**Product:** a benchtop high-speed centrifuge for six 50 mL tubes

**Who needs it and why**
- Teaching and research laboratories that pellet bacteria and cell debris in 50 mL tubes, and have no room for a floor machine.
- 1,500 a year.

**What it must do**
- Spin six capped conical tubes (29.3 mm across, 115 mm long, cap 35 x 13 mm), 60 g each when filled.
- Give at least 10,000 x g at the tip of the tube.
- Reach full speed within 2 minutes and stop within 2 minutes.

**Bench and supply**
- At most 360 mm wide, 500 mm deep and 350 mm high with the lid shut.
- At most 28 kg with the rotor.
- 220 V through an IEC C14 inlet, at most 450 W.

**Safety (IEC 61010-1 and 61010-2-020)**
- The lid stays locked while the rotor turns and when the power fails. Staff can free it by hand without power.
- A burst rotor stays inside.
- The locked lid withstands a 250 N upward pull at its front edge; the open lid withstands a 50 N push backward.

**Use and cleaning**
- The lid shuts with one hand, at most 30 N, and stays where it is left.
- Rooms of 5 to 40 °C; surfaces wiped with 70% ethanol.
- The contents of six broken tubes, 300 mL, must not reach the motor or live parts.
- The rotor comes out by hand and can be autoclaved at 121 °C.

**Cost and maker**
- Factory cost at most €900.
- The maker builds laboratory instruments and has a sheet-metal workshop. It has no stamping press, and the budget covers at most eight moulds.

**Design reasoning**

**How far out the tubes can go**

The tube and the bench width pull against each other. A swing-out rotor gives the neatest pellet, so I size it first. Six 35 mm caps side by side can't come closer to the axis than 17.5 / tan 30° = 30 mm, which puts the tips at 145 mm. With 20 mm of running clearance and about 42 mm for bowl, guard and housing side, the machine is 415 mm wide. The limit is 360.

A fixed-angle rotor folds the tubes inward. At 23° from upright the tips run at 87 mm and the rotor is 200 mm across. At 11,000 rpm (1,152 rad/s) the tip sees 1,152² x 0.087 / 9.81, about 11,800 x g. The bowl is 240 mm inside, the guard 254 mm outside and the housing 325 mm wide.

**Getting the height down**

A belt drive would put a 100 mm motor beside the chamber, where the drive board has to go, and would load the bearings sideways. I put a brushless motor directly under the rotor. Its neck rises 41 mm into the rotor's hollow underside. The machine then stands 310.5 mm high; a rotor wholly above the neck would make it 351.5 mm, over the limit.

Motor and rotor stand on three soft rubber isolators, so that small imbalance doesn't shake the bench. I estimate critical speeds near 320 and 1,500 rpm. The rotor passes them on the way up, and nobody should set them. An accelerometer on the motor plate reports mismatched tubes. The control is to refuse set speeds within 20% of either, and to cut the drive on that report; neither function is in the model yet, and both are to be tested.

The motor gives 0.35 N m but only 300 W, so its torque falls off above 300 / 0.35 = 857 rad/s. With an estimated 0.019 kg m² the rotor stores about 12.6 kJ. Run-up takes 65 s without losses; with air drag I expect about 80 s. A 680 ohm resistor on a 310 V bus takes 141 W, so it absorbs that energy in about 90 s.

**The rotor and its seat**

The rotor is 7075-T6, forged, turned, bored and hard anodised. A thin ring at its rim would carry 2,810 x 1,152² x 0.1² = 37 MPa. The bores and the tubes, each pulling with about 5 kN, raise that to an estimated 90 MPa; the peak at the bores and the cycles it allows must be worked out before release.

It sits on a cone of 1 in 2.5. The flank leans 11.3°, steeper than the 8.5° friction angle at 0.15, so the cone lets go. A 6 mm cross pin carries the torque. The nut is captive under a circlip, and its last 2 mm of thread lift the rotor off. If the pin misses its slot, the rotor stands 9 mm high. The rotor lid's knob has only 4.5 mm below the machine's lid, so the lid can't latch over a badly seated rotor with its own lid on. Without that lid it can, and only a nut that finds no thread gives warning; the rotor still needs a stop for this case.

**Keeping a burst inside**

I could thicken the whole cabinet, but flat panels bend under a blow where a ring works in tension. So a separate 3 mm ring of S235 stands between bowl and housing. It reaches from 17 mm below the rotor to 6.5 mm above the rotor lid's dome. Six feet with M6 screws are to hold it against the twist of a seizing rotor; the screws and the 2 mm floor are still to be calculated for it. The front is left open between the feet, so the drive board slides in there. A 3 mm steel plate under the plastic lid shell closes the top.

**A lock that needs power only to open**

A lock held shut by current would fail with the mains. A motorised latch would stay put, but needs a gearmotor and end switches, which add cost. I use two hooks on one shaft under the deck, a return spring and a stock 12 V solenoid. The lid's strikers push the hooks aside, and the spring drives them home, 1.8 mm past the striker's face. The solenoid draws them back with a 4.7 mm stroke, and the control may fire it only at standstill. A reed sensor for the lid and a microswitch at the right hook, in series, must both close before the motor can drive. A rod pushed through an 8.5 mm hole in the front runs along a guide tube to the hook's paddle.

Torsion springs outweigh the shut lid, 6.7 N m against 5.6, so it springs clear of the freed hooks. Disc springs on the hinge pins add the friction that holds it at any angle from there on. It opens to 80°.

**Where spills and air go**

The bowl's floor has about 36,000 mm² round the motor opening, so 300 mL stands some 8 to 9 mm deep. A rubber chimney round the neck rises 20 mm, and a hood on the neck sheds drips outside it. Air comes in through the front slots, over a baffle and past the boards. Some rises up the chimney and leaves where the lid gasket has no lip, over 120° at the rear. Rubber grommets dam the two striker holes in the deck, and a polycarbonate drip shield covers the drive board below them.

**Making 1,500 a year without a press**

Base, cabinet, lid plate, brackets, hinges, hooks and foot arms are laser cut, and bent where they need it, with pressed-in nuts where the sheet is too thin to tap. That spares press tools. The guard is cut, rolled and welded. The bowl is spun from 1 mm stainless 304, which needs a former instead of drawing dies and asks for round corners.

Moulds go only where shape or rubber demands them: fascia, lid shell, sight port, gasket, chimney and hood, six in all. The three plastic ones need draft and even walls of about 3 mm. The fascia is flame-retardant ABS because it encloses the electronics. Small round parts are turned or cut from tube. Motor, solenoid, isolators, inlet, brake resistor, switches and fasteners are bought.

**Order of assembly**

Nuts, foot arms, feet and inlet go onto the base, then the motor on its isolators, the guard and the resistor. The drive board and drip shield slide in from the front, so they come out again with only the fascia removed. Bowl and lock are fixed under the deck, and the cabinet is lowered over everything. Rubber parts, fascia and rotor follow. The lid is hinged on last, and its nuts set the friction.

**Check against the brief**

- Tubes: met. Six bores of 30.4 mm for the 29.3 mm tube.
- Force on the sample: met, about 11,800 x g at the tip.
- Run-up and stop: about 80 and 90 s by estimate; to be tested.
- Size: met. 327 mm wide over the heads of the side screws, 495 mm deep from the bowed front to the arms of the rear feet, 310.5 mm high.
- Mass: met, 25 kg.
- Supply: designed for 400 W at 220 V through a C14 inlet; the draw is to be tested.
- Lock: the spring keeps it shut without power. Standstill control and rod release are to be tested. The solenoid is the weak spot: I estimate 14 N at 40 °C against 12 N needed if the hooks run dry, so they must be greased.
- Burst: to be tested. The guard needs a burst test, which must also cover the 18 mm between its top and the lid plate, closed only by thin sheet and the rubber gasket, with a 3 mm air gap at the rear. Conformity with IEC 61010-1 and 61010-2-020 isn't shown yet; a test house has to assess it.
- 250 N pull: 250 x 357 / 323 = 276 N reaches the strikers. As a beam between them, the front 100 mm of the lid plate sees about 113 MPa, which is safe for S235. The screws in the ABS shell, the lock and the bending of the deck above it are to be tested, also with the pull at a corner, where one hook takes nearly all; the 1.5 mm deck needs a sum for that first, and a stiffener if it yields.
- 50 N push: in the middle of the edge, 25 N x 348 mm on each hinge's 51 x 3 mm tongue gives about 114 MPa, which is safe for S235. A push at one corner could put nearly all 50 N on one tongue, about 227 MPa against a yield of 235, so the tongues must grow unless a sum shows that the hinges share it. That push and the bending of the rear wall are to be tested. The edge is about 620 mm above the bench, so the push also tips the machine with 31 N m. With the rear feet under the base, its 25 kg would lie at most 0.12 m ahead of them and hold back only 29 N m, and less with the rotor out. So two 5 mm steel arms under the base carry the rear feet 60 mm behind the rear wall. With the rotor out some 20 kg remain, by estimate 0.19 m ahead of the feet, and hold back 20 x 9.81 x 0.19 = 37 N m. On the point of tipping, the full machine puts 123 N on each rear foot, 64 mm behind the floor's edge, and bends the arm to about 59 MPa, which is safe for S235. The tipping and the bending of the floor above the arms are to be tested.
- Shutting force: about 22 N, mostly from the gasket; to be tested, as is the hinge friction.
- Spills: the chimney has twice the height needed; the seals are to be tested.
- Temperature and wiping: motor cooling at 40 °C and the plastics' life under ethanol are to be tested.
- Rotor removal: met by hand nut and captive thread. Its life in the autoclave is to be tested.
- Moulds: met, six.
- Cost: not costed; parts and hours must be priced against the €900 before moulds are ordered. Cut sheet, the spun bowl and the stock solenoid serve it.

design.py (build123d, millimetres) builds the pieces and their assembly, and ends with product, the parts list, where each made piece names the folder of its shop programs. Part 1 of 3:

FILE: design.py
from math import cos, radians, sin, tan

from build123d import *


UP = (Align.CENTER, Align.CENTER, Align.MIN)
DOWN = (Align.CENTER, Align.CENTER, Align.MAX)
FLIP, TO_LEFT, TO_RIGHT, TO_FRONT, TO_REAR = Rot(X=180), Rot(Y=-90), Rot(Y=90), Rot(X=90), Rot(X=-90)
SIDES = (-1, 1)
CLEAR = {3: 3.4, 4: 4.5, 5: 5.5, 6: 6.6}
CLINCH = {3: (4.2, 6.3, 1.5), 4: (5.4, 7.9, 2), 5: (6.4, 8.7, 2), 6: (8.7, 11, 4)}  # shank, body, height

# Housing
HALF, BACK, DECK, FOOT_H, FOOT_SEAT = 162.5, 390, 271, 15, 4.2
SHEET, SKIN, WALL, SEAM = 2, 1.5, 3, 0.3
FLOOR, CEILING, INSIDE = FOOT_H + SHEET, DECK - SKIN, HALF - SKIN
LIP_Y, LIP_TOP, DECK_FRONT, FLANGE_X = 27.5, 50, 64, 143
SLOTS, SLOT_PITCH, SLOT_W, SLOT_L, SLOT_Z = 27, 10.7, 5.5, 20.5, 33.5
FEET, ARMS = [[(s * 130, y) for s in SIDES] for y in (70, 355)]
ARM_W, ARM_T, ARM_REACH, ARM_HOLES = 32, 5, 95, (0, 20)  # the arms carry the rear feet behind the rear wall, so that a push on the open lid doesn't tip the machine
ARM_SCREWS = [(x, y + hole) for x, y in ARMS for hole in ARM_HOLES]
REAR_FEET = [(x, y + ARM_REACH) for x, y in ARMS]
FLANGE_SCREWS = [(s * 151.5, y) for s in SIDES for y in (50, 210, 370)]
DECK_SCREWS = [(s * 127, 377) for s in SIDES]
SIDE_SCREWS = [(51, 224.5), (51, 75)]
DRAINS = [(s * 136, 100) for s in SIDES]  # under the ends of the drip shield

# Fascia; places on the panel are across and up its slope
KINK, CHIN, LEAN, UNDERCUT = 208, 66, 33, 34
BOW, BOW_HALF, CHEEK_END, CHEEK_DRAFT, CHEEK_HOLE = 30, 140, 62, 0.7, 5.5
PANEL = Plane((0, 0, KINK), x_dir=(1, 0, 0), z_dir=(0, -cos(radians(LEAN)), sin(radians(LEAN))))
FILM_HALF, FILM_TOP, FILM_CORNER, FILM_LOW, FILM_T = 129, 66, 6, -47.5, 0.254
WINDOW_AT, WINDOW_W, WINDOW_H, PANE_LAP, PANE_T = (-14, 27), 150, 24.5, 3, 1
KEYS = [(-80 + 25.8 * k, -4) for k in range(6)] + [(82, -4 + 21.3 * k) for k in range(3)]
LAMPS, LAMP_HOLE = [(82, 6.6), (82, 28)], 3.2
DISPLAY_PANE, LAMP_PANE = (WINDOW_W + 2 * PANE_LAP, WINDOW_H + 2 * PANE_LAP), (10, 7)  # stuck behind the film, they seal its openings
KEY_D = 13
KEY_RELIEF = (23, 15, 0.5)  # the film flexes over it
KEY_RISE, KEY_TRAVEL, KEY_LEGS = 0.4, 0.3, [(s * 6.25, t * 2.5) for s in SIDES for t in SIDES]
RELEASE_AT, RELEASE_D = (115, -10, 176), 8.5
CONTROL_W, CONTROL_H, CONTROL_V, CONTROL_DEPTH, BOARD_T = 206, 80, 16.5, 12, 1.6
CONTROL_SCREWS = [(-67, -17), (-15, -17), (37, -17), (97, 6.6), (97, 50), (-15, 50), (-92, 50)]

# Lid
LID_Z, LID_FRONT, LID_CORNER = 276, 46, 30
LID_DRAFT = 1.5
ARMOUR = 3  # steel plate under the shell
WING_Z, SHIELD_Z, CROWN_Z, CROWN_R, DOME_R = 298, 305.5, 310.5, 52, 110
SHIELD_X, SHIELD_Y, SHIELD_FLANK, SHIELD_TIP = 167, 315, (540, -26), (40, -60)  # arcs: radius, angle
NOSE = [(45.5, 277, 11), (52.5, 293, 36), (69, 306.5, 64)]  # y, z, slope
PORT_D, PORT_FLANGE, PORT_BORE = 26, 30, 22
LID_SCREWS = [(s * x, y) for s in SIDES for x, y in ((50, 80), (146, 115), (140, 250), (140, 370))]
BUMPERS, BUMPER_H = [(s * 90, 100) for s in SIDES], LID_Z - DECK - 1  # they end the lid's overtravel

# Hinges
HINGE_X, PIN_Y, PIN_Z, PIN_D, PIN_HOLE, OPEN = 80, 403, 265.6, 6, 6.3, 80
TAIL_W, TONGUE_W, YOKE_DROP, EAR_R, WASHER_T = 64, 51, 75, 8.5, 1.6
YOKE_W = TAIL_W + 2 * (WASHER_T + SHEET)
HINGE_SCREWS = [(s * 22, -27) for s in SIDES]
COIL_R, COIL_WIRE, COIL_PITCH, COIL_TURNS, COIL_PRELOAD = 8, 3.5, 3.6, 14.5, 92  # 6.7 N m together against the lid's 5.6: it springs clear of the hooks
UPPER_LEG, LOWER_LEG, LEG_LIFT = 24, 21, 1.6
AJAR = 10  # the springs lift the lid so far while the solenoid holds the hooks back
SLEEVE_D, SLEEVE_BORE, SLEEVE_L = 12, 6.5, 56.5
PIN_END, PIN_THREAD, DISC_SET = 46.5, 10.5, 0.75  # the nuts press the disc springs to 130 N: 0.5 N m of friction holds the lid at any angle

# Lid lock
LOCK_Y, LOCK_Z, HOOK_X, HOOK_T, SWING = 80, 220, 123, 3, 12  # a short swing, as the solenoid's pull falls with its stroke
NOSE_R, NOSE_TIP, THROAT, PULL_R = 32, 3.3, 3, 22  # the tip passes the striker by 1.8, and clears it by 1.6
NOSE_RAKE = 5  # undercut: a pull on the lid draws the hook in; noses and shaft are greased
STRIKER_W, STRIKER_T, BAR_H, EYE, GROMMET_D = 15, 3, 6, (7, 14), 25
CATCH_PLAY = 0.2  # the undercut noses swing in over the strikers' bars, which then rise against them
PADDLE_Y, PADDLE_Z, PADDLE_H, PADDLE_W, FINGER_L, FINGER_H = -18, -52, 22, 16, 28, 8
WEIGHT_AT, WEIGHT_D, WEIGHT_L = (19, 28), 16, 13  # balances paddle and plunger, so that a jolt can't turn the hooks
SHAFT_D, SHAFT_FLAT, FLAT_L, SHAFT_TAP = 10, 3.5, HOOK_T - 0.2, (4, 0.7, 10, 13)  # tapped hole: size, pitch, thread, depth
COIL_AXIS, PLUNGER_EYE, STROKE = 16.8, 38.8, PULL_R * tan(radians(SWING))
CAM_AT, FORK_DEPTH = (0, -PULL_R / cos(radians(SWING))), 4.8  # the hook's cam slides between the plunger's pin, which pulls it, and the bottom of its fork, which the spring presses on it
EAR_X, SHAFT_END = HOOK_X - COIL_AXIS, HOOK_X - HOOK_T / 2 + FLAT_L
SHAFT_GROOVES = (8, (EAR_X + 0.3, EAR_X - SHEET - 1.3), 1.05)  # a clip at each side of the left ear
SOLENOID_Y, SOLENOID_HOLES = LOCK_Y + PLUNGER_EYE + STROKE, (-14, 14)
RETURN_WIRE, RETURN_D, RETURN_COILS, RETURN_FREE, RETURN_L = 0.7, 14.4, 4, 26, 8 + STROKE
LOCK_STUDS = [(x, LOCK_Y) for x in (-92, -40, 40, 92)]
STRIKERS = [(s * HOOK_X, LOCK_Y) for s in SIDES]
HEEL_Z = 8
HOOK_STOP = (LOCK_Y + 22, LOCK_Z + HEEL_Z - 2)
GUIDE_D, GUIDE_WALL, GUIDE_Y, GUIDE_L = 16, 2, -2, 58  # leads the release rod to the paddle
SWITCH_T, SWITCH_HOLES, SWITCH_PIVOT, SWITCH_SWING, SWITCH_PRESSED = 10.3, [(-11.1, 5.15), (11.1, -5.15)], (-11.5, 8.2, 5.15), 6.8, 5
LEVER_L, LEVER_TIP, SWITCH_SETTING = 26, (14.5, 9.92), 4  # the switch is set in slots, to open when the hooks have turned 2 degrees
HOOK_SWITCH = Plane((EAR_X - SHEET - SWITCH_T, LOCK_Y + PADDLE_Y - HOOK_T / 2 - LEVER_TIP[1], LOCK_Z + PADDLE_Z + PADDLE_H - FINGER_H + 2 + LEVER_TIP[0]), x_dir=(0, 0, -1), z_dir=(1, 0, 0)).location
EAR_HOLES = [tuple((HOOK_SWITCH * Pos(p)).position)[1:] for p in SWITCH_HOLES]
REED, REED_HOLES, MAGNET_AT = Pos(66, 71, CEILING - SHEET) * FLIP, [(s * 8, 0) for s in SIDES], (74, 59)  # it feels the shut lid through the fascia's top
SENSOR_FLANGE = 3

# Chamber and drive
AXIS_Y = 235
CENTRE = Pos(0, AXIS_Y)
MOUTH_R, BOWL_R, BOWL_T, BOWL_Z, BOWL_FLANGE, BOWL_HOLE, BOWL_CORNER, BOWL_LIP = 117, 120, 1, 112, 139, 50, 16, 4
GUARD_R, GUARD_T, GUARD_LOW, GUARD_TOP, LEG_W, LUG_W, LUG_HOLE = 127, 3, 110, 258, 54, 32, 15
LEG_ANGLES = (-28, 28, 64, 116, 152, 208)  # six M6 screws anchor the guard against 6 kN m; the front is left open for the drive board
PLATE_R, PLATE_T, MOUNT_D, MOUNT_H = 72, 4, 20, 20
MOTOR_Z, MOTOR_R, MOTOR_H, NECK_R, NECK_TOP = FLOOR + MOUNT_H + PLATE_T, 50, 64, 22, 127
CHIMNEY_R, CHIMNEY_H, HOOD_Z = 34, 20, BOWL_Z + 28
HOOD_BORE = NECK_R - 1.1  # stretched 5% onto the neck
GROOVE_NIP, LIP_NIP, AIR_GAP = 0.5, 1.2, 120  # the rubber is drawn so far into the sheet that it grips, and into the lid plate; degrees without a lip
LIP_ROOT = 4.2  # slender, in 55 Shore A: the solenoid draws the hooks under the lip's load
BOWL_STUDS = PolarLocations(132, 6).locations
LEGS = [Rot(Z=a) * Pos(GUARD_R, 0) for a in LEG_ANGLES]
MOUNTS = PolarLocations(57, 3, 30).locations  # soft and close together: the critical speeds lie near 320 and 1500 rpm
MOTOR_SCREWS = PolarLocations(38, 4, 45).locations

# Rotor, from its underside
ROTOR_Z, ROTOR_R, RIM_R, RIM_Z, WELL_R, LEDGE_Z, WELL_Z = 127, 100, 73, 111, 69, 103.5, 92
HUB_LOW, HUB_TOP, POCKET_D = 50, 80, 26
CONE_D, CONE_L, HUB_BORE, SPINDLE_D = 22, 20, 14, 20  # cone 1 in 2.5
CONE_Z = HUB_TOP - CONE_L
DRIVER_D, DRIVER_L, DRIVER_Z = 6, 36, HUB_LOW + 6  # a rotor that rests on the pin stands 9 high: its nut finds no thread, and the lid won't latch over its knob
DRIVER_SLOT, SLOT_LEAD = (DRIVER_L + 8, DRIVER_D + 0.4, CONE_Z - HUB_LOW), 1.5
TUBE_D, TUBE_L, TUBE_CONE, CAP_D, CAP_H, CONE_ANGLE = 29.3, 115, 15, 35, 13, 41  # 50 mL conical tube
PLACES, TILT, CAP_R, CAP_Z, BORE_D, PROUD, LEAD_IN = 6, 23, 42, 112, 30.4, 17, 0.6  # tube 50 hole
BORE_DEPTH = TUBE_L - TUBE_CONE - PROUD + TUBE_D / 2 / tan(radians(CONE_ANGLE))
BORE_STRAIGHT = BORE_DEPTH - BORE_D / 2 / tan(radians(CONE_ANGLE))
MOUTHS = [Rot(Z=360 / PLACES * k) * Pos(CAP_R, 0, CAP_Z) * Rot(Y=-TILT) * Pos(Z=-PROUD) for k in range(PLACES)]
WELL_FOOT, LEDGE_R = [MOUTHS[0].position.X + (z - MOUTHS[0].position.Z) / tan(radians(TILT)) for z in (WELL_Z, LEDGE_Z)]
ROTOR_FLANK = [(RIM_R - 1, RIM_Z), (RIM_R, RIM_Z - 1), (RIM_R, 89), (ROTOR_R, 26)]  # flank, skirt and hollow follow the bores
ROTOR_SKIRT = [(ROTOR_R, 19), (92, 0)]
ROTOR_HOLLOW = [(84, 0), (65, 11), (48.5, HUB_LOW - 2), (45.5, HUB_LOW)]
RELIEF_R, RELIEF_W, RELIEF_H = (45, 71), 30, 45  # scallops between the bores
ROTOR_CONE = [(CONE_D / 2 + 0.5, HUB_LOW), (CONE_D / 2 + 0.5, CONE_Z - 0.5), (CONE_D / 2, CONE_Z), (HUB_BORE / 2, HUB_TOP)]
ROTOR_FLOOR = [(POCKET_D / 2, WELL_Z), (WELL_FOOT, WELL_Z), (LEDGE_R, LEDGE_Z)]
ROTOR_RIM = [(WELL_R, LEDGE_Z), (WELL_R, RIM_Z - 1.5), (WELL_R + 0.7, RIM_Z)]
NUT_D, NUT_H, NUT_FLANGE_D, NUT_FLANGE, NUT_THREAD, NUT_PITCH, NUT_GRIP = 16, 32, POCKET_D - 0.6, 3, 10, 1.5, 8
NUT_FLOAT, CIRCLIP_T = 6, 1.2  # then the flange meets the circlip, and the last 2 of thread jack the rotor off its cone
CIRCLIP_GROOVE = (27.2, HUB_TOP + NUT_FLANGE + NUT_FLOAT + CIRCLIP_T, 1.3)  # DIN 472 26: diameter, top, width
HANDLE_D, HANDLE_L, HANDLE_Z, HANDLE_HOLE = 6, 45, 26, 5.98  # the cross bar turns the nut, and carries the rotor
STUD_THREAD, STUD_PITCH, STUD_L, STUD_RELIEF = 8, 1.25, 13.5, (6.2, 3)
NUT_TAP, KNOB_TAP = (NUT_THREAD, NUT_PITCH, NUT_GRIP + 3, NUT_GRIP + 7), (STUD_THREAD, STUD_PITCH, 13, 17)
COVER_H, COVER_T, SPIGOT_H, SPIGOT_R, COVER_HOLE = 13.5, 3, 7, WELL_R - 0.04, 15.6
COVER_INSIDE = [(60, COVER_H - COVER_T), (65, 1), (65, -SPIGOT_H)]
COVER_OUTSIDE = [(RIM_R, 2), (RIM_R - 0.5, 2.5), (68, 2.5), (62, COVER_H)]
SEAL_CORD, SEAL_GROOVE = 2.5, (2 * WELL_R - 4.1, -5.7, 3.3)  # O-ring 132 x 2.5, squeezed 18%; groove: diameter, place, width
KNOB_CORD, KNOB_SEAT_D, KNOB_SEAT_H = 1.5, 19, 1.2  # O-ring 15 x 1.5
KNOB_D, KNOB_H, STEM_D, STEM_L, STEM_GROOVE = 34, 20, 15, 9, (12, COVER_T + 0.2, 1.35)

# Electrics
DRIVE_W, DRIVE_H, DRIVE_POST = 250, 100, 14
DRIVE = Pos(0, 90, FOOT_H + DRIVE_POST)
SHIELD_POSTS, BOARD_SCREWS = [[(s * x, t * 44) for s in SIDES for t in SIDES] for x in (119, 22)]
DRIVE_SCREWS = SHIELD_POSTS + BOARD_SCREWS
MODULE_AT, MODULE_LOW, MODULE_TOP, MODULE_HOLES = (-56, 17), 3, 8.4, [(s * 19, 0) for s in SIDES]  # SDIP-25L
MODULE_LEGS = [(x, 12.6) for x in (-20.7, -16, -11.3, -6.6, -0.1, 6.4, 11.1, 15.8, 20.5)]
SINK_L, SINK_W, SINK_H, SINK_BASE, FINS, FIN_T = 70, 24, 30, 5, 4, 1.5  # 7 K/W
DRIP_W, DRIP_T, DRIP_POST, SKIRT_H, DRIP_LIP, BAFFLE_H = 280, 1, 50, 18, 9, 35
INLET, INLET_SCREWS = Plane((105, BACK, 70), x_dir=(-1, 0, 0), z_dir=(0, 1, 0)).location, [(s * 20, 0) for s in SIDES]  # IEC 60320 C14
ROCKER_AT, ROCKER_TILT, ROCKER_HALF, ROCKER_LOW, TRUNNION_D = (0, 14, 2), 9, 8.2, 3, 1.2
POLES, CREST, BLADE_SLOPE, BLADE_L, BLADE_W, BLADE_T = [(0, s * 3.2) for s in SIDES], 11, 15, 10, 3, 0.6  # the contact blades' crests lie so far under the rocker's pivot
CLICK_D, CLICK_L, CLICK_NOSE, CLICK_STEM = 2.5, 6, 1, 9  # a sprung plunger for each pole, in the rocker's stem
CLICK_WIRE, CLICK_SPRING_D, CLICK_FREE, CLICK_FITTED, CLICK_RATE = 0.3, 2.4, 7.5, 5.5, 0.96
CLICK_REACH = (CREST * cos(radians(BLADE_SLOPE)) - CLICK_NOSE) / cos(radians(BLADE_SLOPE + ROCKER_TILT)) + CLICK_NOSE
RESISTOR, RESISTOR_HOLES, RESISTOR_FOOT = Pos(-110, BACK - SHEET, 135) * TO_FRONT, [(0, s * 75) for s in SIDES], 2
SHAKE, SHAKE_HOLES = Rot(Z=-30) * Pos(61, 0, MOTOR_Z), [(0, s * 11) for s in SIDES]  # the accelerometer feels imbalance at every speed
EARTH_STUDS, CABINET_EARTH = [(134, 333), (-68, 162), (134, 135)], Pos(HALF, 80, 125) * TO_LEFT  # the paint is masked off under each ring
TIE_MOUNTS = [(s * 135, y) for s in (1, -1) for y in (255, 215)]


def bent(t, *points):
    """Section of a sheet t thick along points in its middle; the inside radius of each bend is t."""
    with BuildSketch() as section:
        with BuildLine():
            FilletPolyline(*points, radius=1.5 * t)
        trace(line_width=t)
    return section.sketch


def turned(*points):
    """Body of revolution about z from (radius, z) corners."""
    with BuildPart() as body:
        with BuildSketch(Plane.XZ):
            Polygon(*points, align=None)
        revolve()
    return body.part


def ring(outer, inner, height):
    return turned((inner / 2, 0), (outer / 2, 0), (outer / 2, height), (inner / 2, height))


def side_outline(inset):
    """The housing seen from the side: sloped panel, deck and undercut chin."""
    lean, under = tan(radians(LEAN)), tan(radians(UNDERCUT))
    with BuildSketch() as outline:
        Polygon((-45, CHIN + 45 * under), (100, CHIN - 100 * under), (100, DECK), ((DECK - KINK) * lean, DECK), (-45, KINK - 45 / lean), align=None)
        if inset:
            offset(amount=-inset, kind=Kind.INTERSECTION)
    return outline.sketch


def make_base():
    mid = SHEET / 2
    with BuildPart() as base:
        with BuildSketch(Plane.YZ):
            add(bent(SHEET, (LIP_Y + mid, LIP_TOP), (LIP_Y + mid, FLOOR - mid), (BACK - mid, FLOOR - mid), (BACK - mid, CEILING - mid), (BACK - 22, CEILING - mid)))
        extrude(amount=HALF, both=True)
        fillet(base.edges().filter_by(Axis.Y).filter_by_position(Axis.Z, LIP_TOP - 0.1, LIP_TOP + 0.1), 2)
        with Locations(*[(s * HALF, LIP_Y + 2 * SHEET) for s in SIDES]):  # room for the cabinet's sides
            Box(2 * (SKIN + SEAM), BACK, DECK, align=(Align.CENTER, Align.MIN, Align.MIN), mode=Mode.SUBTRACT)
        with Locations((0, BACK, CEILING)):  # the flange leads the hinges' load to the deck screws, and is cut back round the bowl
            with Locations((0, -24)):
                Box(140, 20, 5 * SHEET, mode=Mode.SUBTRACT)
            with GridLocations(2 * HALF, 0, 2, 1):
                Box(2 * (HALF - FLANGE_X + 2), 60, 5 * SHEET, mode=Mode.SUBTRACT)
        with BuildSketch(Plane.XZ.offset(-LIP_Y)):  # air inlet
            with Locations((0, SLOT_Z)), GridLocations(SLOT_PITCH, 0, SLOTS, 1):
                SlotOverall(SLOT_L, SLOT_W, rotation=90)
        with BuildSketch(Plane.XZ.offset(SHEET - BACK)):  # vents, mains inlet and hinges
            with Locations((0, 70)), GridLocations(SLOT_PITCH, 0, 14, 1):
                SlotOverall(SLOT_L, SLOT_W, rotation=90)
            with Locations((INLET.position.X, INLET.position.Z)):
                RectangleRounded(27.5, 47.5, 1)
                with Locations(*INLET_SCREWS):
                    Circle(CLINCH[3][0] / 2)
            with Locations((RESISTOR.position.X, RESISTOR.position.Z)), Locations(*RESISTOR_HOLES):
                Circle(2)
            with Locations(*[(s * HINGE_X, PIN_Z) for s in SIDES]):
                with Locations(*HINGE_SCREWS):
                    Circle(CLINCH[5][0] / 2)
                with Locations((-COIL_TURNS * COIL_PITCH / 2, -COIL_R)):
                    Circle(3)
        extrude(amount=-SHEET, mode=Mode.SUBTRACT)
        with BuildSketch():
            for d, places in ((CLINCH[5][0], FEET + ARM_SCREWS), (CLINCH[6][0], [CENTRE * p * Pos(LUG_HOLE, 0) for p in LEGS]), (CLEAR[4], FLANGE_SCREWS), (4, EARTH_STUDS + DRAINS),
                              (CLEAR[6], [CENTRE * p for p in MOUNTS]), (CLINCH[3][0], plan(DRIVE, DRIVE_SCREWS))):
                with Locations(*places):
                    Circle(d / 2)
        extrude(amount=FLOOR, mode=Mode.SUBTRACT)
        with Locations(*[(*p, CEILING) for p in DECK_SCREWS]):
            Hole(CLINCH[4][0] / 2, SHEET)
    return base.part


def plan(place, points):
    return [tuple((place * Pos(p)).position)[:2] for p in points]


def make_foot_arm():
    """Lies under the base's floor and carries a rear foot; its front screw is at the origin."""
    with BuildPart() as arm:
        with BuildSketch():
            with Locations((0, -11)):
                RectangleRounded(ARM_W, ARM_REACH + 26, 10, align=(Align.CENTER, Align.MIN))
        extrude(amount=ARM_T)
        with Locations(*[(0, y) for y in ARM_HOLES]):
            Hole(CLEAR[5] / 2)
        with Locations((0, ARM_REACH)):
            Hole(2.5)  # tapped M5
    return arm.part


def make_cabinet():
    x, low, top = HALF - SKIN / 2, FLOOR + SKIN / 2, DECK - SKIN / 2
    with BuildPart() as cabinet:
        with BuildSketch(Plane.XZ.offset(-BACK)):
            add(bent(SKIN, (-FLANGE_X, low), (-x, low), (-x, top), (x, top), (x, low), (FLANGE_X, low)))
        extrude(amount=BACK - WALL - SEAM, dir=(0, -1, 0))
        with BuildSketch(Plane.YZ):  # the sides run on behind the fascia's rim and the base's lip
            add(side_outline(WALL + SEAM))
            lip = LIP_Y + SHEET + SEAM
            Polygon((lip + 2, FLOOR), (BACK - 5, FLOOR), (BACK - 5, FLOOR + 2 * SKIN), (BACK, FLOOR + 5), (BACK, DECK), (DECK_FRONT, DECK), (DECK_FRONT, CHIN), (lip, CHIN), (lip, FLOOR + 5), (lip + 2, FLOOR + 2 * SKIN), align=None)
        extrude(amount=HALF, both=True, mode=Mode.INTERSECT)
        with BuildSketch(Plane.XY.offset(CEILING)):
            with Locations(CENTRE):
                Circle(MOUTH_R)
            with Locations(*LOCK_STUDS, *[CENTRE * p for p in BOWL_STUDS]):
                Circle(2)
            with Locations(*DECK_SCREWS):
                Circle(CLEAR[4] / 2)
            with Locations(*STRIKERS):
                Circle(GROMMET_D / 2)
        with BuildSketch(Plane.XY.offset(FLOOR)):
            with Locations(*FLANGE_SCREWS):
                Circle(CLINCH[4][0] / 2)
        extrude(amount=SKIN, mode=Mode.SUBTRACT)
        with Locations(CABINET_EARTH):
            Hole(2, SKIN)
        with Locations(*side_screw_places()):
            Hole(CLEAR[4] / 2, SKIN)
    return cabinet.part


def side_screw_places():
    return [Pos(s * HALF, y, z) * Rot(Y=90 * s) for s in SIDES for y, z in SIDE_SCREWS]


def fascia_body(inset, half):
    """The front of the housing as a solid: flat pillars, and a bow between them."""
    with BuildPart() as body:
        with BuildSketch():
            with BuildLine():
                ThreePointArc((-BOW_HALF, 0), (0, -BOW), (BOW_HALF, 0))
                Polyline((BOW_HALF, 0), (2 * HALF, 0), (2 * HALF, 120), (-2 * HALF, 120), (-2 * HALF, 0), (-BOW_HALF, 0))
            make_face()
            if inset:
                offset(amount=-inset, kind=Kind.INTERSECTION)
        extrude(amount=DECK + 1)
        with BuildSketch(Plane.YZ.offset(-half)):
            add(side_outline(inset))
        extrude(amount=2 * half, mode=Mode.INTERSECT)
        fillet([e for e in body.edges() if e.center().Y < 50 and min(abs(abs(e.center().X) - x) for x in (half, BOW_HALF)) > 2], WALL + 1 - inset)
    return body.part


def film_outline(grow=0):
    with BuildSketch() as outline:
        with BuildLine():
            ThreePointArc((-FILM_HALF, FILM_CORNER), (0, FILM_LOW), (FILM_HALF, FILM_CORNER))
            Polyline((FILM_HALF, FILM_CORNER), (FILM_HALF, FILM_TOP), (-FILM_HALF, FILM_TOP), (-FILM_HALF, FILM_CORNER))
        make_face()
        fillet(outline.vertices(), 10)
        if grow:
            offset(amount=grow)
    return outline.sketch


def fascia_moulding():
    with BuildPart() as cheeks:  # they lie inside the cabinet's sides
        taper = (CHEEK_END - WALL) * tan(radians(CHEEK_DRAFT))
        with BuildSketch(Plane.XY.offset(LIP_TOP + 5)):
            Polygon((INSIDE - 3.4, 0), (INSIDE, 0), (INSIDE - taper, CHEEK_END), (INSIDE - 3.4 + taper, CHEEK_END), align=None)
        extrude(amount=DECK)
        mirror(about=Plane.YZ)
    with BuildPart() as fascia:
        add(fascia_body(0, HALF))
        fillet([e for e in fascia.edges() if e.center().Y < 90 and abs(e.center().X) > HALF - 1], 2.5)
        add(fascia_body(WALL, HALF + 1) - cheeks.part, mode=Mode.SUBTRACT)
        with BuildSketch(Plane.YZ):
            Polygon((LIP_Y - SEAM, -9), (BACK, -9), (BACK, DECK), (DECK_FRONT - SEAM, DECK), (DECK_FRONT - SEAM, LIP_TOP + 3), (LIP_Y - SEAM, LIP_TOP + 3), align=None)
        extrude(amount=HALF, both=True, mode=Mode.SUBTRACT)
        with Locations(PANEL.offset(-CONTROL_DEPTH)), Locations(*CONTROL_SCREWS):
            Cone(3, 3.2, CONTROL_DEPTH - WALL, align=UP)
            Cylinder(1.15, CONTROL_DEPTH - WALL, align=UP, mode=Mode.SUBTRACT)
        with Locations(*side_screw_places()):
            Hole(CHEEK_HOLE / 2, 8)
        with BuildSketch(PANEL):
            add(film_outline(0.5))
        extrude(amount=-FILM_T, mode=Mode.SUBTRACT)
        with BuildSketch(PANEL):
            with Locations(*KEYS):
                RectangleRounded(*KEY_RELIEF[:2], 5)
        extrude(amount=-FILM_T - KEY_RELIEF[2], mode=Mode.SUBTRACT)
        with BuildSketch(PANEL):
            with Locations(WINDOW_AT):
                RectangleRounded(*[size + 0.6 for size in DISPLAY_PANE], 1)
            with Locations(*LAMPS):
                RectangleRounded(*[size + 0.6 for size in LAMP_PANE], 1)
        extrude(amount=-FILM_T - PANE_T, mode=Mode.SUBTRACT)
        with BuildSketch(PANEL):
            with Locations(WINDOW_AT):
                RectangleRounded(WINDOW_W, WINDOW_H, 1)
            with Locations(*KEYS):
                Circle(5.5)
            with Locations(*LAMPS):
                Circle(1.8)
        extrude(amount=-WALL, mode=Mode.SUBTRACT)
    return fascia.part


def make_fascia():
    with BuildPart() as fascia:
        add(fascia_moulding())
        with Locations(Pos(RELEASE_AT) * TO_FRONT):  # a rod pushed in here, along the guide tube, frees the lid
            Cylinder(RELEASE_D / 2, 20, mode=Mode.SUBTRACT)
    return fascia.part


def key_bosses(z):
    with BuildPart() as bosses:
        with Locations(*[(*key, z) for key in KEYS]):
            Cone(KEY_D / 2 + KEY_RISE, KEY_D / 2, KEY_RISE, align=UP)
    return bosses.part


def film_blank():
    with BuildSketch() as blank:
        add(film_outline())
        with Locations(WINDOW_AT):
            RectangleRounded(WINDOW_W, WINDOW_H, 1, mode=Mode.SUBTRACT)
        with Locations(*LAMPS):
            Circle(LAMP_HOLE / 2, mode=Mode.SUBTRACT)
    return blank.sketch


def make_keypad():
    with BuildPart() as film:
        with BuildSketch():
            add(film_blank())
        extrude(amount=FILM_T)
        add(key_bosses(FILM_T))
        add(key_bosses(0), mode=Mode.SUBTRACT)
    return film.part


def make_pane(size):
    with BuildPart() as pane:
        with BuildSketch():
            RectangleRounded(*size, 1)
        extrude(amount=PANE_T)
    return pane.part


def lid_outline(inset):
    with BuildSketch() as outline:
        with Locations((0, (LID_FRONT + BACK) / 2)):
            Rectangle(2 * (HALF - inset), BACK - LID_FRONT - 2 * inset)
        fillet(outline.vertices().group_by(Axis.Y)[0], LID_CORNER - inset)
        fillet(outline.vertices().group_by(Axis.Y)[-1], 6 - inset)
    return outline.sketch


def lid_slab(inset, top, dome=None):
    with BuildPart() as slab:
        with BuildSketch(Plane.XY.offset(LID_Z)):
            add(lid_outline(inset))
        extrude(amount=top - LID_Z - inset, taper=LID_DRAFT)
        if dome:
            add(dome)
        if top < CROWN_Z:
            walls = [f for f in slab.faces() if abs(f.normal_at().Z) < 0.1]
            fillet([e for f in walls for e in f.edges() if e.center().Z > top - inset - 0.1], 1 if inset else 2.5)
    return slab.part


def lid_body(inset):
    """The lid as a solid: low wings, a raised shield, a dome that runs out to the rear, and a rounded nose."""
    top, crown = SHIELD_Z - inset, CROWN_Z - inset
    with BuildPart() as wing:
        with BuildLine():
            flank = JernArc((SHIELD_X, SHIELD_Y), (0, -1), *SHIELD_FLANK)
            JernArc(flank @ 1, flank % 1, *SHIELD_TIP)
        with BuildSketch(Plane.XZ.offset(-SHIELD_Y)) as step:
            foot, low = SHIELD_X - 0.7 * inset, WING_Z - inset - 0.2
            Polygon((foot, low), (foot + 90, low), (foot + 90, crown), (foot - 15, crown), (foot - 15, top + 2), (foot - 4.5, top - 0.5), align=None)
            fillet(step.vertices().filter_by_position(Axis.X, foot - 5, foot - 4), 6 - inset)
            fillet(step.vertices().filter_by_position(Axis.X, foot - 0.1, foot + 0.1), 4 + inset)
        sweep()
    with BuildPart() as dome:
        with BuildSketch(Plane.XZ.offset(-AXIS_Y)) as section:
            with BuildLine():
                Polyline((DOME_R, top), (0, top), (0, crown), (CROWN_R, crown))
                SagittaArc((CROWN_R, crown), (DOME_R, top), 0.6)
            make_face()
        revolve(axis=Axis((0, AXIS_Y, 0), (0, 0, -1)), revolution_arc=180)
        for half in (section.sketch, section.sketch.mirror(Plane.YZ)):
            extrude(half, BACK - AXIS_Y, dir=(0, 1, 0))
        add(lid_slab(inset, CROWN_Z + 1), mode=Mode.INTERSECT)
    with BuildPart() as body:
        add(lid_slab(inset, SHIELD_Z, dome.part))
        add([wing.part, wing.part.mirror(Plane.YZ)], mode=Mode.SUBTRACT)
        add(lid_slab(inset, WING_Z))
        with BuildSketch(Plane.YZ):
            with BuildLine():
                nose = ThreePointArc(*[(y + inset * cos(radians(a)), z - inset * sin(radians(a))) for y, z, a in NOSE])
                Polyline(nose @ 1, (0, CROWN_Z), nose @ 0)
            make_face()
        extrude(amount=HALF, both=True, mode=Mode.SUBTRACT)
    return body.part


def hinge_notches():
    return [Pos(s * HINGE_X - TONGUE_W / 2 - 1, BACK - 2 * WALL, LID_Z) * Solid.make_box(TONGUE_W + 2, 3 * WALL, ARMOUR + 0.5) for s in SIDES]


def make_lid_shell():
    with BuildPart() as room:  # bosses and ribs
        add(lid_body(WALL))
        with Locations(*[(*p, LID_Z + ARMOUR) for p in LID_SCREWS]):
            add(turned((1.75, 0), (4.2, 0), (4.5, 30), (1.45, 30)), mode=Mode.SUBTRACT)
        with BuildSketch(Plane.YZ):
            with Locations(*[(AXIS_Y + s * 70, WING_Z) for s in SIDES]):
                Polygon((-0.7, 0), (0.7, 0), (0.95, 15), (-0.95, 15), align=None)
        extrude(amount=HALF, both=True, mode=Mode.SUBTRACT)
    with BuildPart() as shell:
        add(lid_body(0))
        add(room.part, mode=Mode.SUBTRACT)
        with Locations((0, AXIS_Y, CROWN_Z)):
            Hole(PORT_D / 2 + 0.15, WALL)
        add(hinge_notches(), mode=Mode.SUBTRACT)
    return shell.part


def port_outside():
    high = CROWN_Z - LID_Z - ARMOUR
    return [(PORT_FLANGE / 2, 0), (PORT_FLANGE / 2 - 0.6, high - WALL), (PORT_D / 2, high - WALL), (PORT_D / 2, high), (0, high)]


def make_sight_port():
    ceiling = CROWN_Z - LID_Z - ARMOUR - WALL
    with BuildPart() as port:
        add(turned(*port_outside(), (0, ceiling), (PORT_BORE / 2, ceiling), (PORT_BORE / 2 + 1, 0)))
        fillet(port.edges().filter_by(GeomType.CIRCLE).sort_by(SortBy.RADIUS)[0], 2)
    return port.part


def make_lid_plate():
    reach, x = PIN_Y - BACK - SHEET, (TAIL_W - ARMOUR) / 2
    with BuildPart() as tail:  # a hinge's moving half; its heels meet the yoke with the lid open
        with BuildSketch(Plane.XZ):
            add(bent(ARMOUR, (-x, -20), (-x, LID_Z - PIN_Z + ARMOUR / 2), (x, LID_Z - PIN_Z + ARMOUR / 2), (x, -20)))
        extrude(amount=20, both=True)
        with BuildSketch(Plane.YZ):
            heel = [Vector(-reach, -down).rotate(Axis.Z, OPEN) for down in (4, 12)]
            Polygon((-EAR_R, 15), (-EAR_R, -4), *heel, (heel[1].X, 15), align=None)
            Circle(PIN_HOLE / 2, mode=Mode.SUBTRACT)
        extrude(amount=TAIL_W, both=True, mode=Mode.INTERSECT)
        with Locations((0, -EAR_R - 5, LID_Z - PIN_Z)):
            Box(TONGUE_W, 10, ARMOUR, align=UP)
    with BuildPart() as plate:
        with BuildSketch(Plane.XY.offset(LID_Z)):
            add(lid_outline(WALL + 0.7))
            with Locations(CENTRE):
                Circle(PORT_BORE / 2 - 2, mode=Mode.SUBTRACT)
            with Locations(*LID_SCREWS):
                Circle(2.5, mode=Mode.SUBTRACT)
            with Locations(*STRIKERS):
                Rectangle(STRIKER_W + 0.2, STRIKER_T + 0.2, mode=Mode.SUBTRACT)
        extrude(amount=ARMOUR)
        with Locations(*[(s * HINGE_X, PIN_Y, PIN_Z) for s in SIDES]):
            add(tail.part)
    return plate.part


def make_hinge_yoke():
    x, web = (YOKE_W - SHEET) / 2, BACK - PIN_Y
    with BuildPart() as yoke:
        with BuildSketch():
            add(bent(SHEET, (-x, 10), (-x, web + SHEET / 2), (x, web + SHEET / 2), (x, 10)))
        extrude(amount=YOKE_DROP, both=True)
        with BuildSketch(Plane.YZ) as side:
            Polygon((web, -YOKE_DROP), (1, -YOKE_DROP), (EAR_R, -25), (EAR_R, 7), (web + 8, 7), (web + 5, 3), (web, 3), align=None)
            fillet(side.vertices().filter_by_position(Axis.X, 0, 20), 4)
            Circle(PIN_HOLE / 2, mode=Mode.SUBTRACT)
        extrude(amount=YOKE_W, both=True, mode=Mode.INTERSECT)
        with BuildSketch(Plane.XZ):
            with Locations(*HINGE_SCREWS):
                Circle(CLEAR[5] / 2)
            with Locations((-COIL_TURNS * COIL_PITCH / 2, 2 - COIL_R - COIL_WIRE / 2)):  # the spring's leg bears on the bottom of this hole
                Circle(2)
        extrude(amount=-web, mode=Mode.SUBTRACT)
    return yoke.part


def make_hinge_pin():
    with BuildPart() as pin:
        Cylinder(PIN_D / 2, 2 * PIN_END)  # M6 at both ends
        chamfer(pin.edges().filter_by(GeomType.CIRCLE), 0.7)
    return pin.part


def make_hinge_sleeve():
    return ring(SLEEVE_D, SLEEVE_BORE, SLEEVE_L)


def make_lid_spring():
    end = COIL_TURNS * COIL_PITCH / 2
    with BuildPart() as spring:
        with BuildSketch():
            with Locations((0, COIL_R)):
                RectangleRounded(2 * end + COIL_WIRE + 0.1, COIL_WIRE + 0.1, 1)
        revolve(axis=Axis.X)
        for root, length in ((Pos(-end, 0, -COIL_R), LOWER_LEG), (Rot(X=-LEG_LIFT) * Pos(end, 0, COIL_R), UPPER_LEG)):
            with Locations(root * TO_FRONT):
                Cylinder(COIL_WIRE / 2, length, align=UP)
    return spring.part


def make_striker():
    """Hangs through a slot in the lid plate by its shoulders, so that it is loaded in line."""
    tip = LOCK_Z + NOSE_R - CATCH_PLAY - BAR_H - LID_Z
    with BuildPart() as striker:
        with BuildSketch(Plane.XZ) as blank:
            with Locations((0, ARMOUR)):
                Rectangle(STRIKER_W + 10, 6, align=(Align.CENTER, Align.MIN))
                Rectangle(STRIKER_W, ARMOUR - tip, align=(Align.CENTER, Align.MAX))
            fillet(blank.vertices().group_by(Axis.Y)[0], 2)
            with Locations((0, tip + BAR_H)):
                RectangleRounded(*EYE, 1, align=(Align.CENTER, Align.MIN), mode=Mode.SUBTRACT)
        extrude(amount=STRIKER_T / 2, both=True)
    return striker.part


def make_lock_bracket():
    x, top = EAR_X - SHEET / 2, CEILING - SHEET / 2
    with BuildPart() as bracket:
        with BuildSketch(Plane.XZ):
            add(bent(SHEET, (-x, 170), (-x, top), (x, top), (x, 170)))
        extrude(amount=AXIS_Y, dir=(0, 1, 0))
        with BuildSketch(Plane.YZ) as side:
            with Locations((LOCK_Y, LOCK_Z)):
                Polygon((-14, 55), (-14, 0), (-32, 0), (-48, -30), (-48, -52), (-23, -52), (-23, -27), (2, -27), (8, -32), (66, -32), (66, -12), (54, 29), (14, 29), (14, 55), align=None)
            fillet(side.vertices(), 3)
        extrude(amount=HALF, both=True, mode=Mode.INTERSECT)
        with Locations((-EAR_X, LOCK_Y - 14, LOCK_Z)):  # only the right ear reaches forward, for the switch and the guide tube
            Box(3 * SHEET, 50, 120, align=(Align.CENTER, Align.MAX, Align.CENTER), mode=Mode.SUBTRACT)
        with BuildSketch(Plane.YZ.offset(-EAR_X), Plane.YZ.offset(EAR_X - SHEET)):
            with Locations((LOCK_Y, LOCK_Z)):
                Circle(SHAFT_D / 2 + 0.125)
        with BuildSketch(Plane.YZ.offset(-EAR_X)):
            with Locations(*[(SOLENOID_Y + y, LOCK_Z - PULL_R) for y in SOLENOID_HOLES]):
                Circle(CLEAR[4] / 2)
            with Locations(HOOK_STOP):
                Circle(2)
        with BuildSketch(Plane.YZ.offset(EAR_X - SHEET)):
            with Locations(*EAR_HOLES):
                SlotCenterToCenter(SWITCH_SETTING, CLEAR[3])
        with BuildSketch(Plane.XY.offset(CEILING - SHEET)):
            with Locations(*LOCK_STUDS):
                Circle(CLEAR[4] / 2)
            with Locations(*plan(REED, REED_HOLES)):
                Circle(1.5)
        extrude(amount=SHEET, mode=Mode.SUBTRACT)
    return bracket.part


def make_guide_tube():
    return ring(GUIDE_D, GUIDE_D - 2 * GUIDE_WALL, GUIDE_L)


def make_lock_shaft():
    groove_d, grooves, groove_w = SHAFT_GROOVES
    with BuildPart() as shaft:
        with Locations(TO_RIGHT):
            Cylinder(SHAFT_D / 2, SHAFT_END, align=UP)
            with Locations((0, 0, SHAFT_END)):
                add(tapped_hole(*SHAFT_TAP), mode=Mode.SUBTRACT)
                with Locations(*[(0, s * (SHAFT_FLAT + 1)) for s in SIDES]):
                    Box(SHAFT_D, 2, FLAT_L, align=DOWN, mode=Mode.SUBTRACT)
        mirror(about=Plane.YZ)
        with Locations(*[TO_LEFT * Pos(Z=x) for x in grooves]):
            add(ring(SHAFT_D + 1, groove_d, groove_w), mode=Mode.SUBTRACT)
    return shaft.part


def tap_drill(d, pitch):
    return round(d - pitch + 0.01, 1)


def tapped_hole(d, pitch, thread, depth):
    """A blind tapped hole from z = 0 downward, with the drill's point."""
    core = tap_drill(d, pitch) / 2
    return turned((0, 0), (0, -depth - 0.6 * core), (core, -depth), (core, -thread), (d / 2, -thread), (d / 2, 0))


def make_hook():
    root, tip = [(y, NOSE_R + (STRIKER_T / 2 - y) * tan(radians(NOSE_RAKE))) for y in (-THROAT, NOSE_TIP)]
    top, paddle_top = NOSE_R + 12, PADDLE_Z + PADDLE_H
    head = [(-THROAT, 20), root, tip, (NOSE_TIP, NOSE_R + 1), (-4, top), (-24, top), (-24, 10)]
    tail = [(-11, -12), (-11, PADDLE_Z), (-5, PADDLE_Z), (4.3, -PULL_R - 2), (4.3, 8 - PULL_R), (9, -8)]
    heel = [(12, HEEL_Z), (28, HEEL_Z), (28, 34), (13, 34), (10, 20)]  # rests on the stop, and carries the counterweight
    with BuildPart() as hook:
        with BuildSketch(Plane.YZ) as blade:
            Polygon(*head, *tail, *heel, align=None)
            fillet([v for v in blade.vertices() if v.Y > PADDLE_Z], 0.6)
            with Locations(CAM_AT):
                Circle(FORK_DEPTH)
        extrude(amount=HOOK_T / 2, both=True)
        with BuildSketch(Plane.XY.offset(PADDLE_Z)):  # paddle: the release rod pushes its face, and its finger works the hook switch
            add(bent(HOOK_T, (0, -10), (0, PADDLE_Y), (-FINGER_L, PADDLE_Y)))
        extrude(amount=PADDLE_H, dir=(0, 0, 1))
        with Locations((-PADDLE_W, PADDLE_Y, paddle_top - FINGER_H)):
            Box(FINGER_L, 2 * HOOK_T, PADDLE_H, align=(Align.MAX, Align.CENTER, Align.MAX), mode=Mode.SUBTRACT)
        with BuildSketch(Plane.YZ):
            Circle(SHAFT_D / 2 + 0.1)
            Rectangle(2 * SHAFT_FLAT + 0.15, 2 * SHAFT_D, mode=Mode.INTERSECT)
            with Locations((0, -PULL_R - 0.3)):  # for the plunger's pin
                SlotOverall(5.8, 4.4, rotation=90)
            with Locations(WEIGHT_AT):
                Circle(CLEAR[4] / 2)
        extrude(amount=HOOK_T, both=True, mode=Mode.SUBTRACT)
    return hook.part


def make_counterweight():
    return ring(WEIGHT_D, 4, WEIGHT_L)  # tapped M4


def bowl_line():
    """The bowl's inside, from the floor's opening to the flange's edge."""
    with BuildLine() as line:
        FilletPolyline((BOWL_HOLE, 0), (BOWL_R, 0), (BOWL_R, 50), radius=BOWL_CORNER)
        FilletPolyline((BOWL_R, 50), (BOWL_R, CEILING - BOWL_Z), (BOWL_FLANGE, CEILING - BOWL_Z), radius=BOWL_LIP)
    return line.wire()


def make_bowl():
    with BuildPart() as bowl:
        with BuildSketch(Plane.XZ):
            with BuildLine():
                add(bowl_line())
                offset(amount=BOWL_T, side=Side.RIGHT)
            make_face()
        revolve()
        with Locations(*BOWL_STUDS):
            Hole(2.5)
    return bowl.part


def make_guard_ring():
    with BuildPart() as guard:
        with Locations((0, 0, GUARD_LOW)):
            Cylinder(GUARD_R + 1, GUARD_TOP - GUARD_LOW, align=UP)
        with BuildSketch(Plane.XY.offset(FLOOR + 2 * GUARD_T)):
            with Locations(*LEGS):
                Polygon((-GUARD_R / 2, -LEG_W / 4), (0, -LEG_W / 2), (0, LEG_W / 2), (-GUARD_R / 2, LEG_W / 4), align=None)
        extrude(amount=GUARD_LOW)
        add(ring(2 * GUARD_R, 2 * (GUARD_R - GUARD_T), DECK), mode=Mode.INTERSECT)
    return guard.part


def make_guard_lug():
    with BuildPart() as lug:
        with BuildSketch(Plane.XZ):
            add(bent(GUARD_T, (GUARD_T / 2, 30), (GUARD_T / 2, GUARD_T / 2), (LUG_HOLE + 9.5, GUARD_T / 2)))
        extrude(amount=LUG_W / 2, both=True)
        with Locations((LUG_HOLE, 0)):
            Hole(3.5)
    return lug.part


def gasket_inside():
    return [(MOUTH_R - 2.5, 2), (MOUTH_R - 2.5, -SKIN - 2), (BOWL_R - 2, -6), (BOWL_R - 1, -11)]


def make_gasket():
    """Grips the deck's edge, and its skirt seals on the bowl's wall. Its lip bends under the lid plate, and is left off at the rear to let the air out."""
    r, lip, groove, wall = MOUTH_R, LID_Z - DECK + LIP_NIP, GROOVE_NIP - SKIN, BOWL_R + GROOVE_NIP
    with BuildPart() as gasket:
        add(turned(*gasket_inside(), (wall, gasket_inside()[-1][1]), (wall, groove), (r, groove), (r, 0), (r + 6, 0), (r + 6, 2)))
        with BuildSketch(Plane.XZ.rotated((0, 0, 90 + AIR_GAP / 2))):
            Polygon((r - 2.5, 2), (r - 2.5 + LIP_ROOT, 2), (r + 8, lip), (r + 5.6, lip), align=None)  # it leans far enough to slide, even dry
        revolve(revolution_arc=360 - AIR_GAP)
    return gasket.part


def boot_underside():
    return [(CHIMNEY_R, CHIMNEY_H), (BOWL_HOLE - 2.5, 0), (BOWL_HOLE - 2.5, -BOWL_T - 2)]


def make_boot():
    """A chimney round the motor's neck: it lets the cooling air in, and stands above the spill of all six tubes."""
    r, groove = BOWL_HOLE, GROOVE_NIP - BOWL_T
    return turned(*boot_underside(), (r + 2.5, -BOWL_T - 2), (r + 2.5, groove), (r, groove), (r, 0), (r + 5, 0), (r + 5, 2), (r - 1, 2), (CHIMNEY_R + 2.5, CHIMNEY_H))


def hood_underside():
    return [(HOOD_BORE, 14), (HOOD_BORE, 4), (CHIMNEY_R + 11, -2), (CHIMNEY_R + 12, -6)]


def make_hood():
    """Grips the motor's neck and sheds drips outside the chimney."""
    return turned(*hood_underside(), (CHIMNEY_R + 14, -6), (CHIMNEY_R + 13, 0), (HOOD_BORE + 3, 6), (HOOD_BORE + 2.5, 14))


def make_motor_plate():
    with BuildPart() as plate:
        Cylinder(PLATE_R, PLATE_T, align=UP)
        Hole(24)
        with Locations(*MOUNTS):
            Hole(CLEAR[6] / 2)
        with Locations(*MOTOR_SCREWS):
            Hole(CLEAR[5] / 2)
        with Locations(*plan(SHAKE, SHAKE_HOLES)):
            Hole(CLEAR[3] / 2)
    return plate.part


def make_rotor():
    r, (slot_l, slot_w, slot_depth), (groove_d, groove_top, groove_w) = BORE_D / 2, DRIVER_SLOT, CIRCLIP_GROOVE
    with BuildPart() as slot:
        with BuildSketch():
            SlotOverall(slot_l, slot_w)
        extrude(amount=slot_depth)
        with BuildSketch():
            SlotOverall(slot_l + 2 * SLOT_LEAD, slot_w + 2 * SLOT_LEAD)
        extrude(amount=SLOT_LEAD, taper=45)
    with BuildPart() as rotor:
        add(turned(*ROTOR_FLANK, *ROTOR_SKIRT, *ROTOR_HOLLOW, *ROTOR_CONE, (POCKET_D / 2, HUB_TOP), *ROTOR_FLOOR, *ROTOR_RIM), rotation=(0, 0, 30))
        add(Pos(Z=groove_top - groove_w) * ring(groove_d, HUB_BORE, groove_w), mode=Mode.SUBTRACT)
        with Locations(*MOUTHS):
            add(turned((0, -BORE_DEPTH), (r, -BORE_STRAIGHT), (r, -LEAD_IN), (r + (LEAD_IN + 4) * tan(radians(CONE_ANGLE)), 4), (0, 4)), mode=Mode.SUBTRACT)
        with Locations(*[Pos(Z=HUB_LOW) * Rot(Z=360 / PLACES * k) for k in range(PLACES // 2)]):  # the driver pin enters in line with any pair of bores
            add(slot.part, mode=Mode.SUBTRACT)
        with BuildSketch():
            with PolarLocations(sum(RELIEF_R) / 2, PLACES, 180 / PLACES):
                SlotCenterToCenter(RELIEF_R[1] - RELIEF_R[0], RELIEF_W)
        extrude(amount=RELIEF_H, mode=Mode.SUBTRACT)
    return rotor.part


def make_rotor_nut():
    with BuildPart() as nut:
        Cylinder(NUT_FLANGE_D / 2, NUT_FLANGE, align=UP)
        Cylinder(NUT_D / 2, NUT_H, align=UP)
        with Locations((0, 0, NUT_H)):
            Cylinder(STUD_THREAD / 2, STUD_L, align=UP)
            add(ring(NUT_D, *STUD_RELIEF), mode=Mode.SUBTRACT)
        chamfer(nut.edges().sort_by(Axis.Z)[-1], 0.8)
        add(FLIP * tapped_hole(*NUT_TAP), mode=Mode.SUBTRACT)
        with Locations(Pos(Z=HANDLE_Z) * TO_FRONT):
            Hole(HANDLE_HOLE / 2)
    return nut.part


def make_rotor_lid():
    """A dome over the caps; its spigot centres it in the rotor's rim and carries the O-ring."""
    groove_d, groove_z, groove_w = SEAL_GROOVE
    with BuildPart() as lid:
        add(turned((0, COVER_H - COVER_T), *COVER_INSIDE, (SPIGOT_R - 0.5, -SPIGOT_H), (SPIGOT_R, 0.5 - SPIGOT_H), (SPIGOT_R, 0), (RIM_R, 0), *COVER_OUTSIDE, (0, COVER_H)))
        add(Pos(Z=groove_z) * ring(2 * RIM_R, groove_d, groove_w), mode=Mode.SUBTRACT)
        with Locations((0, 0, COVER_H)):
            CounterBoreHole(COVER_HOLE / 2, KNOB_SEAT_D / 2, KNOB_SEAT_H)
    return lid.part

def make_knob():
    groove_d, groove_z, groove_w = STEM_GROOVE
    with BuildPart() as knob:
        Cylinder(KNOB_D / 2, KNOB_H, align=UP)  # knurled
        chamfer(knob.edges().filter_by(GeomType.CIRCLE), 1)
        Cylinder(STEM_D / 2, STEM_L, align=DOWN)
        add(FLIP * Pos(Z=groove_z) * ring(STEM_D + 1, groove_d, groove_w), mode=Mode.SUBTRACT)
        add(FLIP * Pos(Z=STEM_L) * tapped_hole(*KNOB_TAP), mode=Mode.SUBTRACT)
    return knob.part


def make_drive_board():
    with BuildPart() as board:
        Box(DRIVE_W, DRIVE_H, BOARD_T, align=UP)
        with Locations(*DRIVE_SCREWS):
            Hole(1.6)
        with Locations(MODULE_AT), Locations(*MODULE_LEGS):
            Hole(0.75)
    return board.part


def sink_section():
    with BuildSketch() as section:
        Rectangle(SINK_W, SINK_BASE, align=(Align.CENTER, Align.MIN))
        with GridLocations((SINK_W - FIN_T) / (FINS - 1), 0, FINS, 1):
            Rectangle(FIN_T, SINK_H, align=(Align.CENTER, Align.MIN))
    return section.sketch


def make_heat_sink():
    with BuildPart() as sink:
        with BuildSketch(Plane.YZ):
            add(sink_section())
        extrude(amount=SINK_L / 2, both=True)
        with Locations(*MODULE_HOLES):
            Hole(1.5)  # tapped M3
    return sink.part


def make_drip_shield():
    """Sheds what comes through the strikers' holes past the drive board's front and ends; its lip keeps it off the leads at the rear."""
    mid, reach = DRIP_T / 2, DRIVE_H / 2 + 5.5
    with BuildPart() as shield:
        with BuildSketch(Plane.YZ):
            add(bent(DRIP_T, (-reach, -SKIRT_H), (-reach, mid), (reach, mid), (reach, DRIP_LIP)))
        extrude(amount=DRIP_W / 2, both=True)
        with Locations(*SHIELD_POSTS):
            Hole(CLEAR[3] / 2)
    return shield.part


def make_baffle():
    """Stands unbroken behind the air slots: air goes over it, and nothing pushed through them reaches the drive board."""
    front = -DRIVE_H / 2 - 3
    with BuildPart() as baffle:
        with BuildSketch(Plane.YZ):
            add(bent(DRIP_T, (front, BAFFLE_H), (front, DRIP_T / 2), (front + 18, DRIP_T / 2)))
        extrude(amount=DRIP_W / 2, both=True)
        with Locations(*[p for p in DRIVE_SCREWS if p[1] < 0]):  # it is captive on the front standoffs
            Hole(2.3)
    return baffle.part


def make_control_board():
    with BuildPart() as board:
        with Locations((0, CONTROL_V)):
            Box(CONTROL_W, CONTROL_H, BOARD_T, align=UP)
        with Locations(*CONTROL_SCREWS):
            Hole(1.6)
        with Locations(*KEYS), Locations(*KEY_LEGS):
            Hole(0.65)
    return board.part


# Bought units

def make_motor():
    with BuildPart() as motor:
        add(turned((0, 0), (MOTOR_R, 0), (MOTOR_R, MOTOR_H - 4), (MOTOR_R - 8, MOTOR_H), (NECK_R, MOTOR_H), (NECK_R, NECK_TOP - 2), (NECK_R - 2, NECK_TOP), (0, NECK_TOP)))
        with Locations((0, 0, NECK_TOP)):
            Hole(SPINDLE_D / 2 + 0.03, NECK_TOP - 15)
        with Locations(*MOTOR_SCREWS):
            Hole(2.5, 12)
    return motor.part


def make_motor_shaft():
    foot, top, cone_end = MOTOR_Z + 15 - ROTOR_Z, HUB_TOP + NUT_GRIP, HUB_TOP - 3
    with BuildPart() as shaft:
        add(turned((0, foot), (SPINDLE_D / 2, foot), (SPINDLE_D / 2, HUB_LOW - 7), (CONE_D / 2, HUB_LOW - 6), (CONE_D / 2, CONE_Z),
                   (HUB_BORE / 2 + 1.5 * (CONE_D - HUB_BORE) / CONE_L, cone_end), (NUT_THREAD / 2, cone_end), (NUT_THREAD / 2, top), (0, top)))
        with Locations(Pos(Z=DRIVER_Z) * TO_RIGHT):  # driver pin
            Cylinder(DRIVER_D / 2, DRIVER_L)
    return shaft.part


def make_tube():
    """A capped 50 mL conical tube; z = 0 lies at the mouth of its bore."""
    r, shoulder, tip = TUBE_D / 2, PROUD - TUBE_L + TUBE_CONE, PROUD - TUBE_L
    return turned((0, tip), (r - TUBE_CONE * tan(radians(CONE_ANGLE)), tip), (r, shoulder), (r, PROUD - CAP_H), (CAP_D / 2, PROUD - CAP_H), (CAP_D / 2, PROUD - 1), (CAP_D / 2 - 1, PROUD), (0, PROUD))


def make_mount_plate():
    return turned((3, 0), (MOUNT_D / 2 - 0.3, 0), (MOUNT_D / 2 - 0.3, 2), (4.7, 2), (4.7, 7), (0, 7), (0, 6), (3, 6))


def make_mount_rubber():
    return turned((4.7, 2), (MOUNT_D / 2, 2), (MOUNT_D / 2, MOUNT_H - 2), (4.7, MOUNT_H - 2), (4.7, MOUNT_H - 7), (0, MOUNT_H - 7), (0, 7), (4.7, 7))


def make_foot(height=FOOT_H):
    return turned((5.5, -height), (11.5, -height), (12.7, 1.2 - height), (15, 0), (2.65, 0), (2.65, -FOOT_SEAT), (5.5, -FOOT_SEAT))


def make_solenoid():
    with BuildPart() as solenoid:
        Box(50, 36, 31, align=UP)
        with Locations((0, 0, 2)):
            Box(46, 36, 31, align=UP, mode=Mode.SUBTRACT)
        with Locations(*[(x, 0) for x in SOLENOID_HOLES]):
            Hole(2, 2)
        with Locations(Pos(Z=COIL_AXIS) * TO_RIGHT):
            Cylinder(6, 46)
            Cylinder(2.1, 50, mode=Mode.SUBTRACT)
            with Locations((0, 0, -10)):
                Cylinder(6.1, 35, align=UP, mode=Mode.SUBTRACT)
    return solenoid.part


def make_solenoid_coil():
    with BuildPart() as coil:
        add(Pos(-23, 0, COIL_AXIS) * TO_RIGHT * ring(27.6, 12.2, 46))
        with Locations(*[Pos(x, 3, 29) * TO_REAR for x in (19.5, 21.5)]):  # leads
            Cylinder(0.6, 35, align=UP)
        with Locations(*[Pos(s * 22.5, 0, COIL_AXIS) * TO_RIGHT for s in SIDES]):
            Box(28.4, 35.5, 1)
            Hole(6.1)
    return coil.part
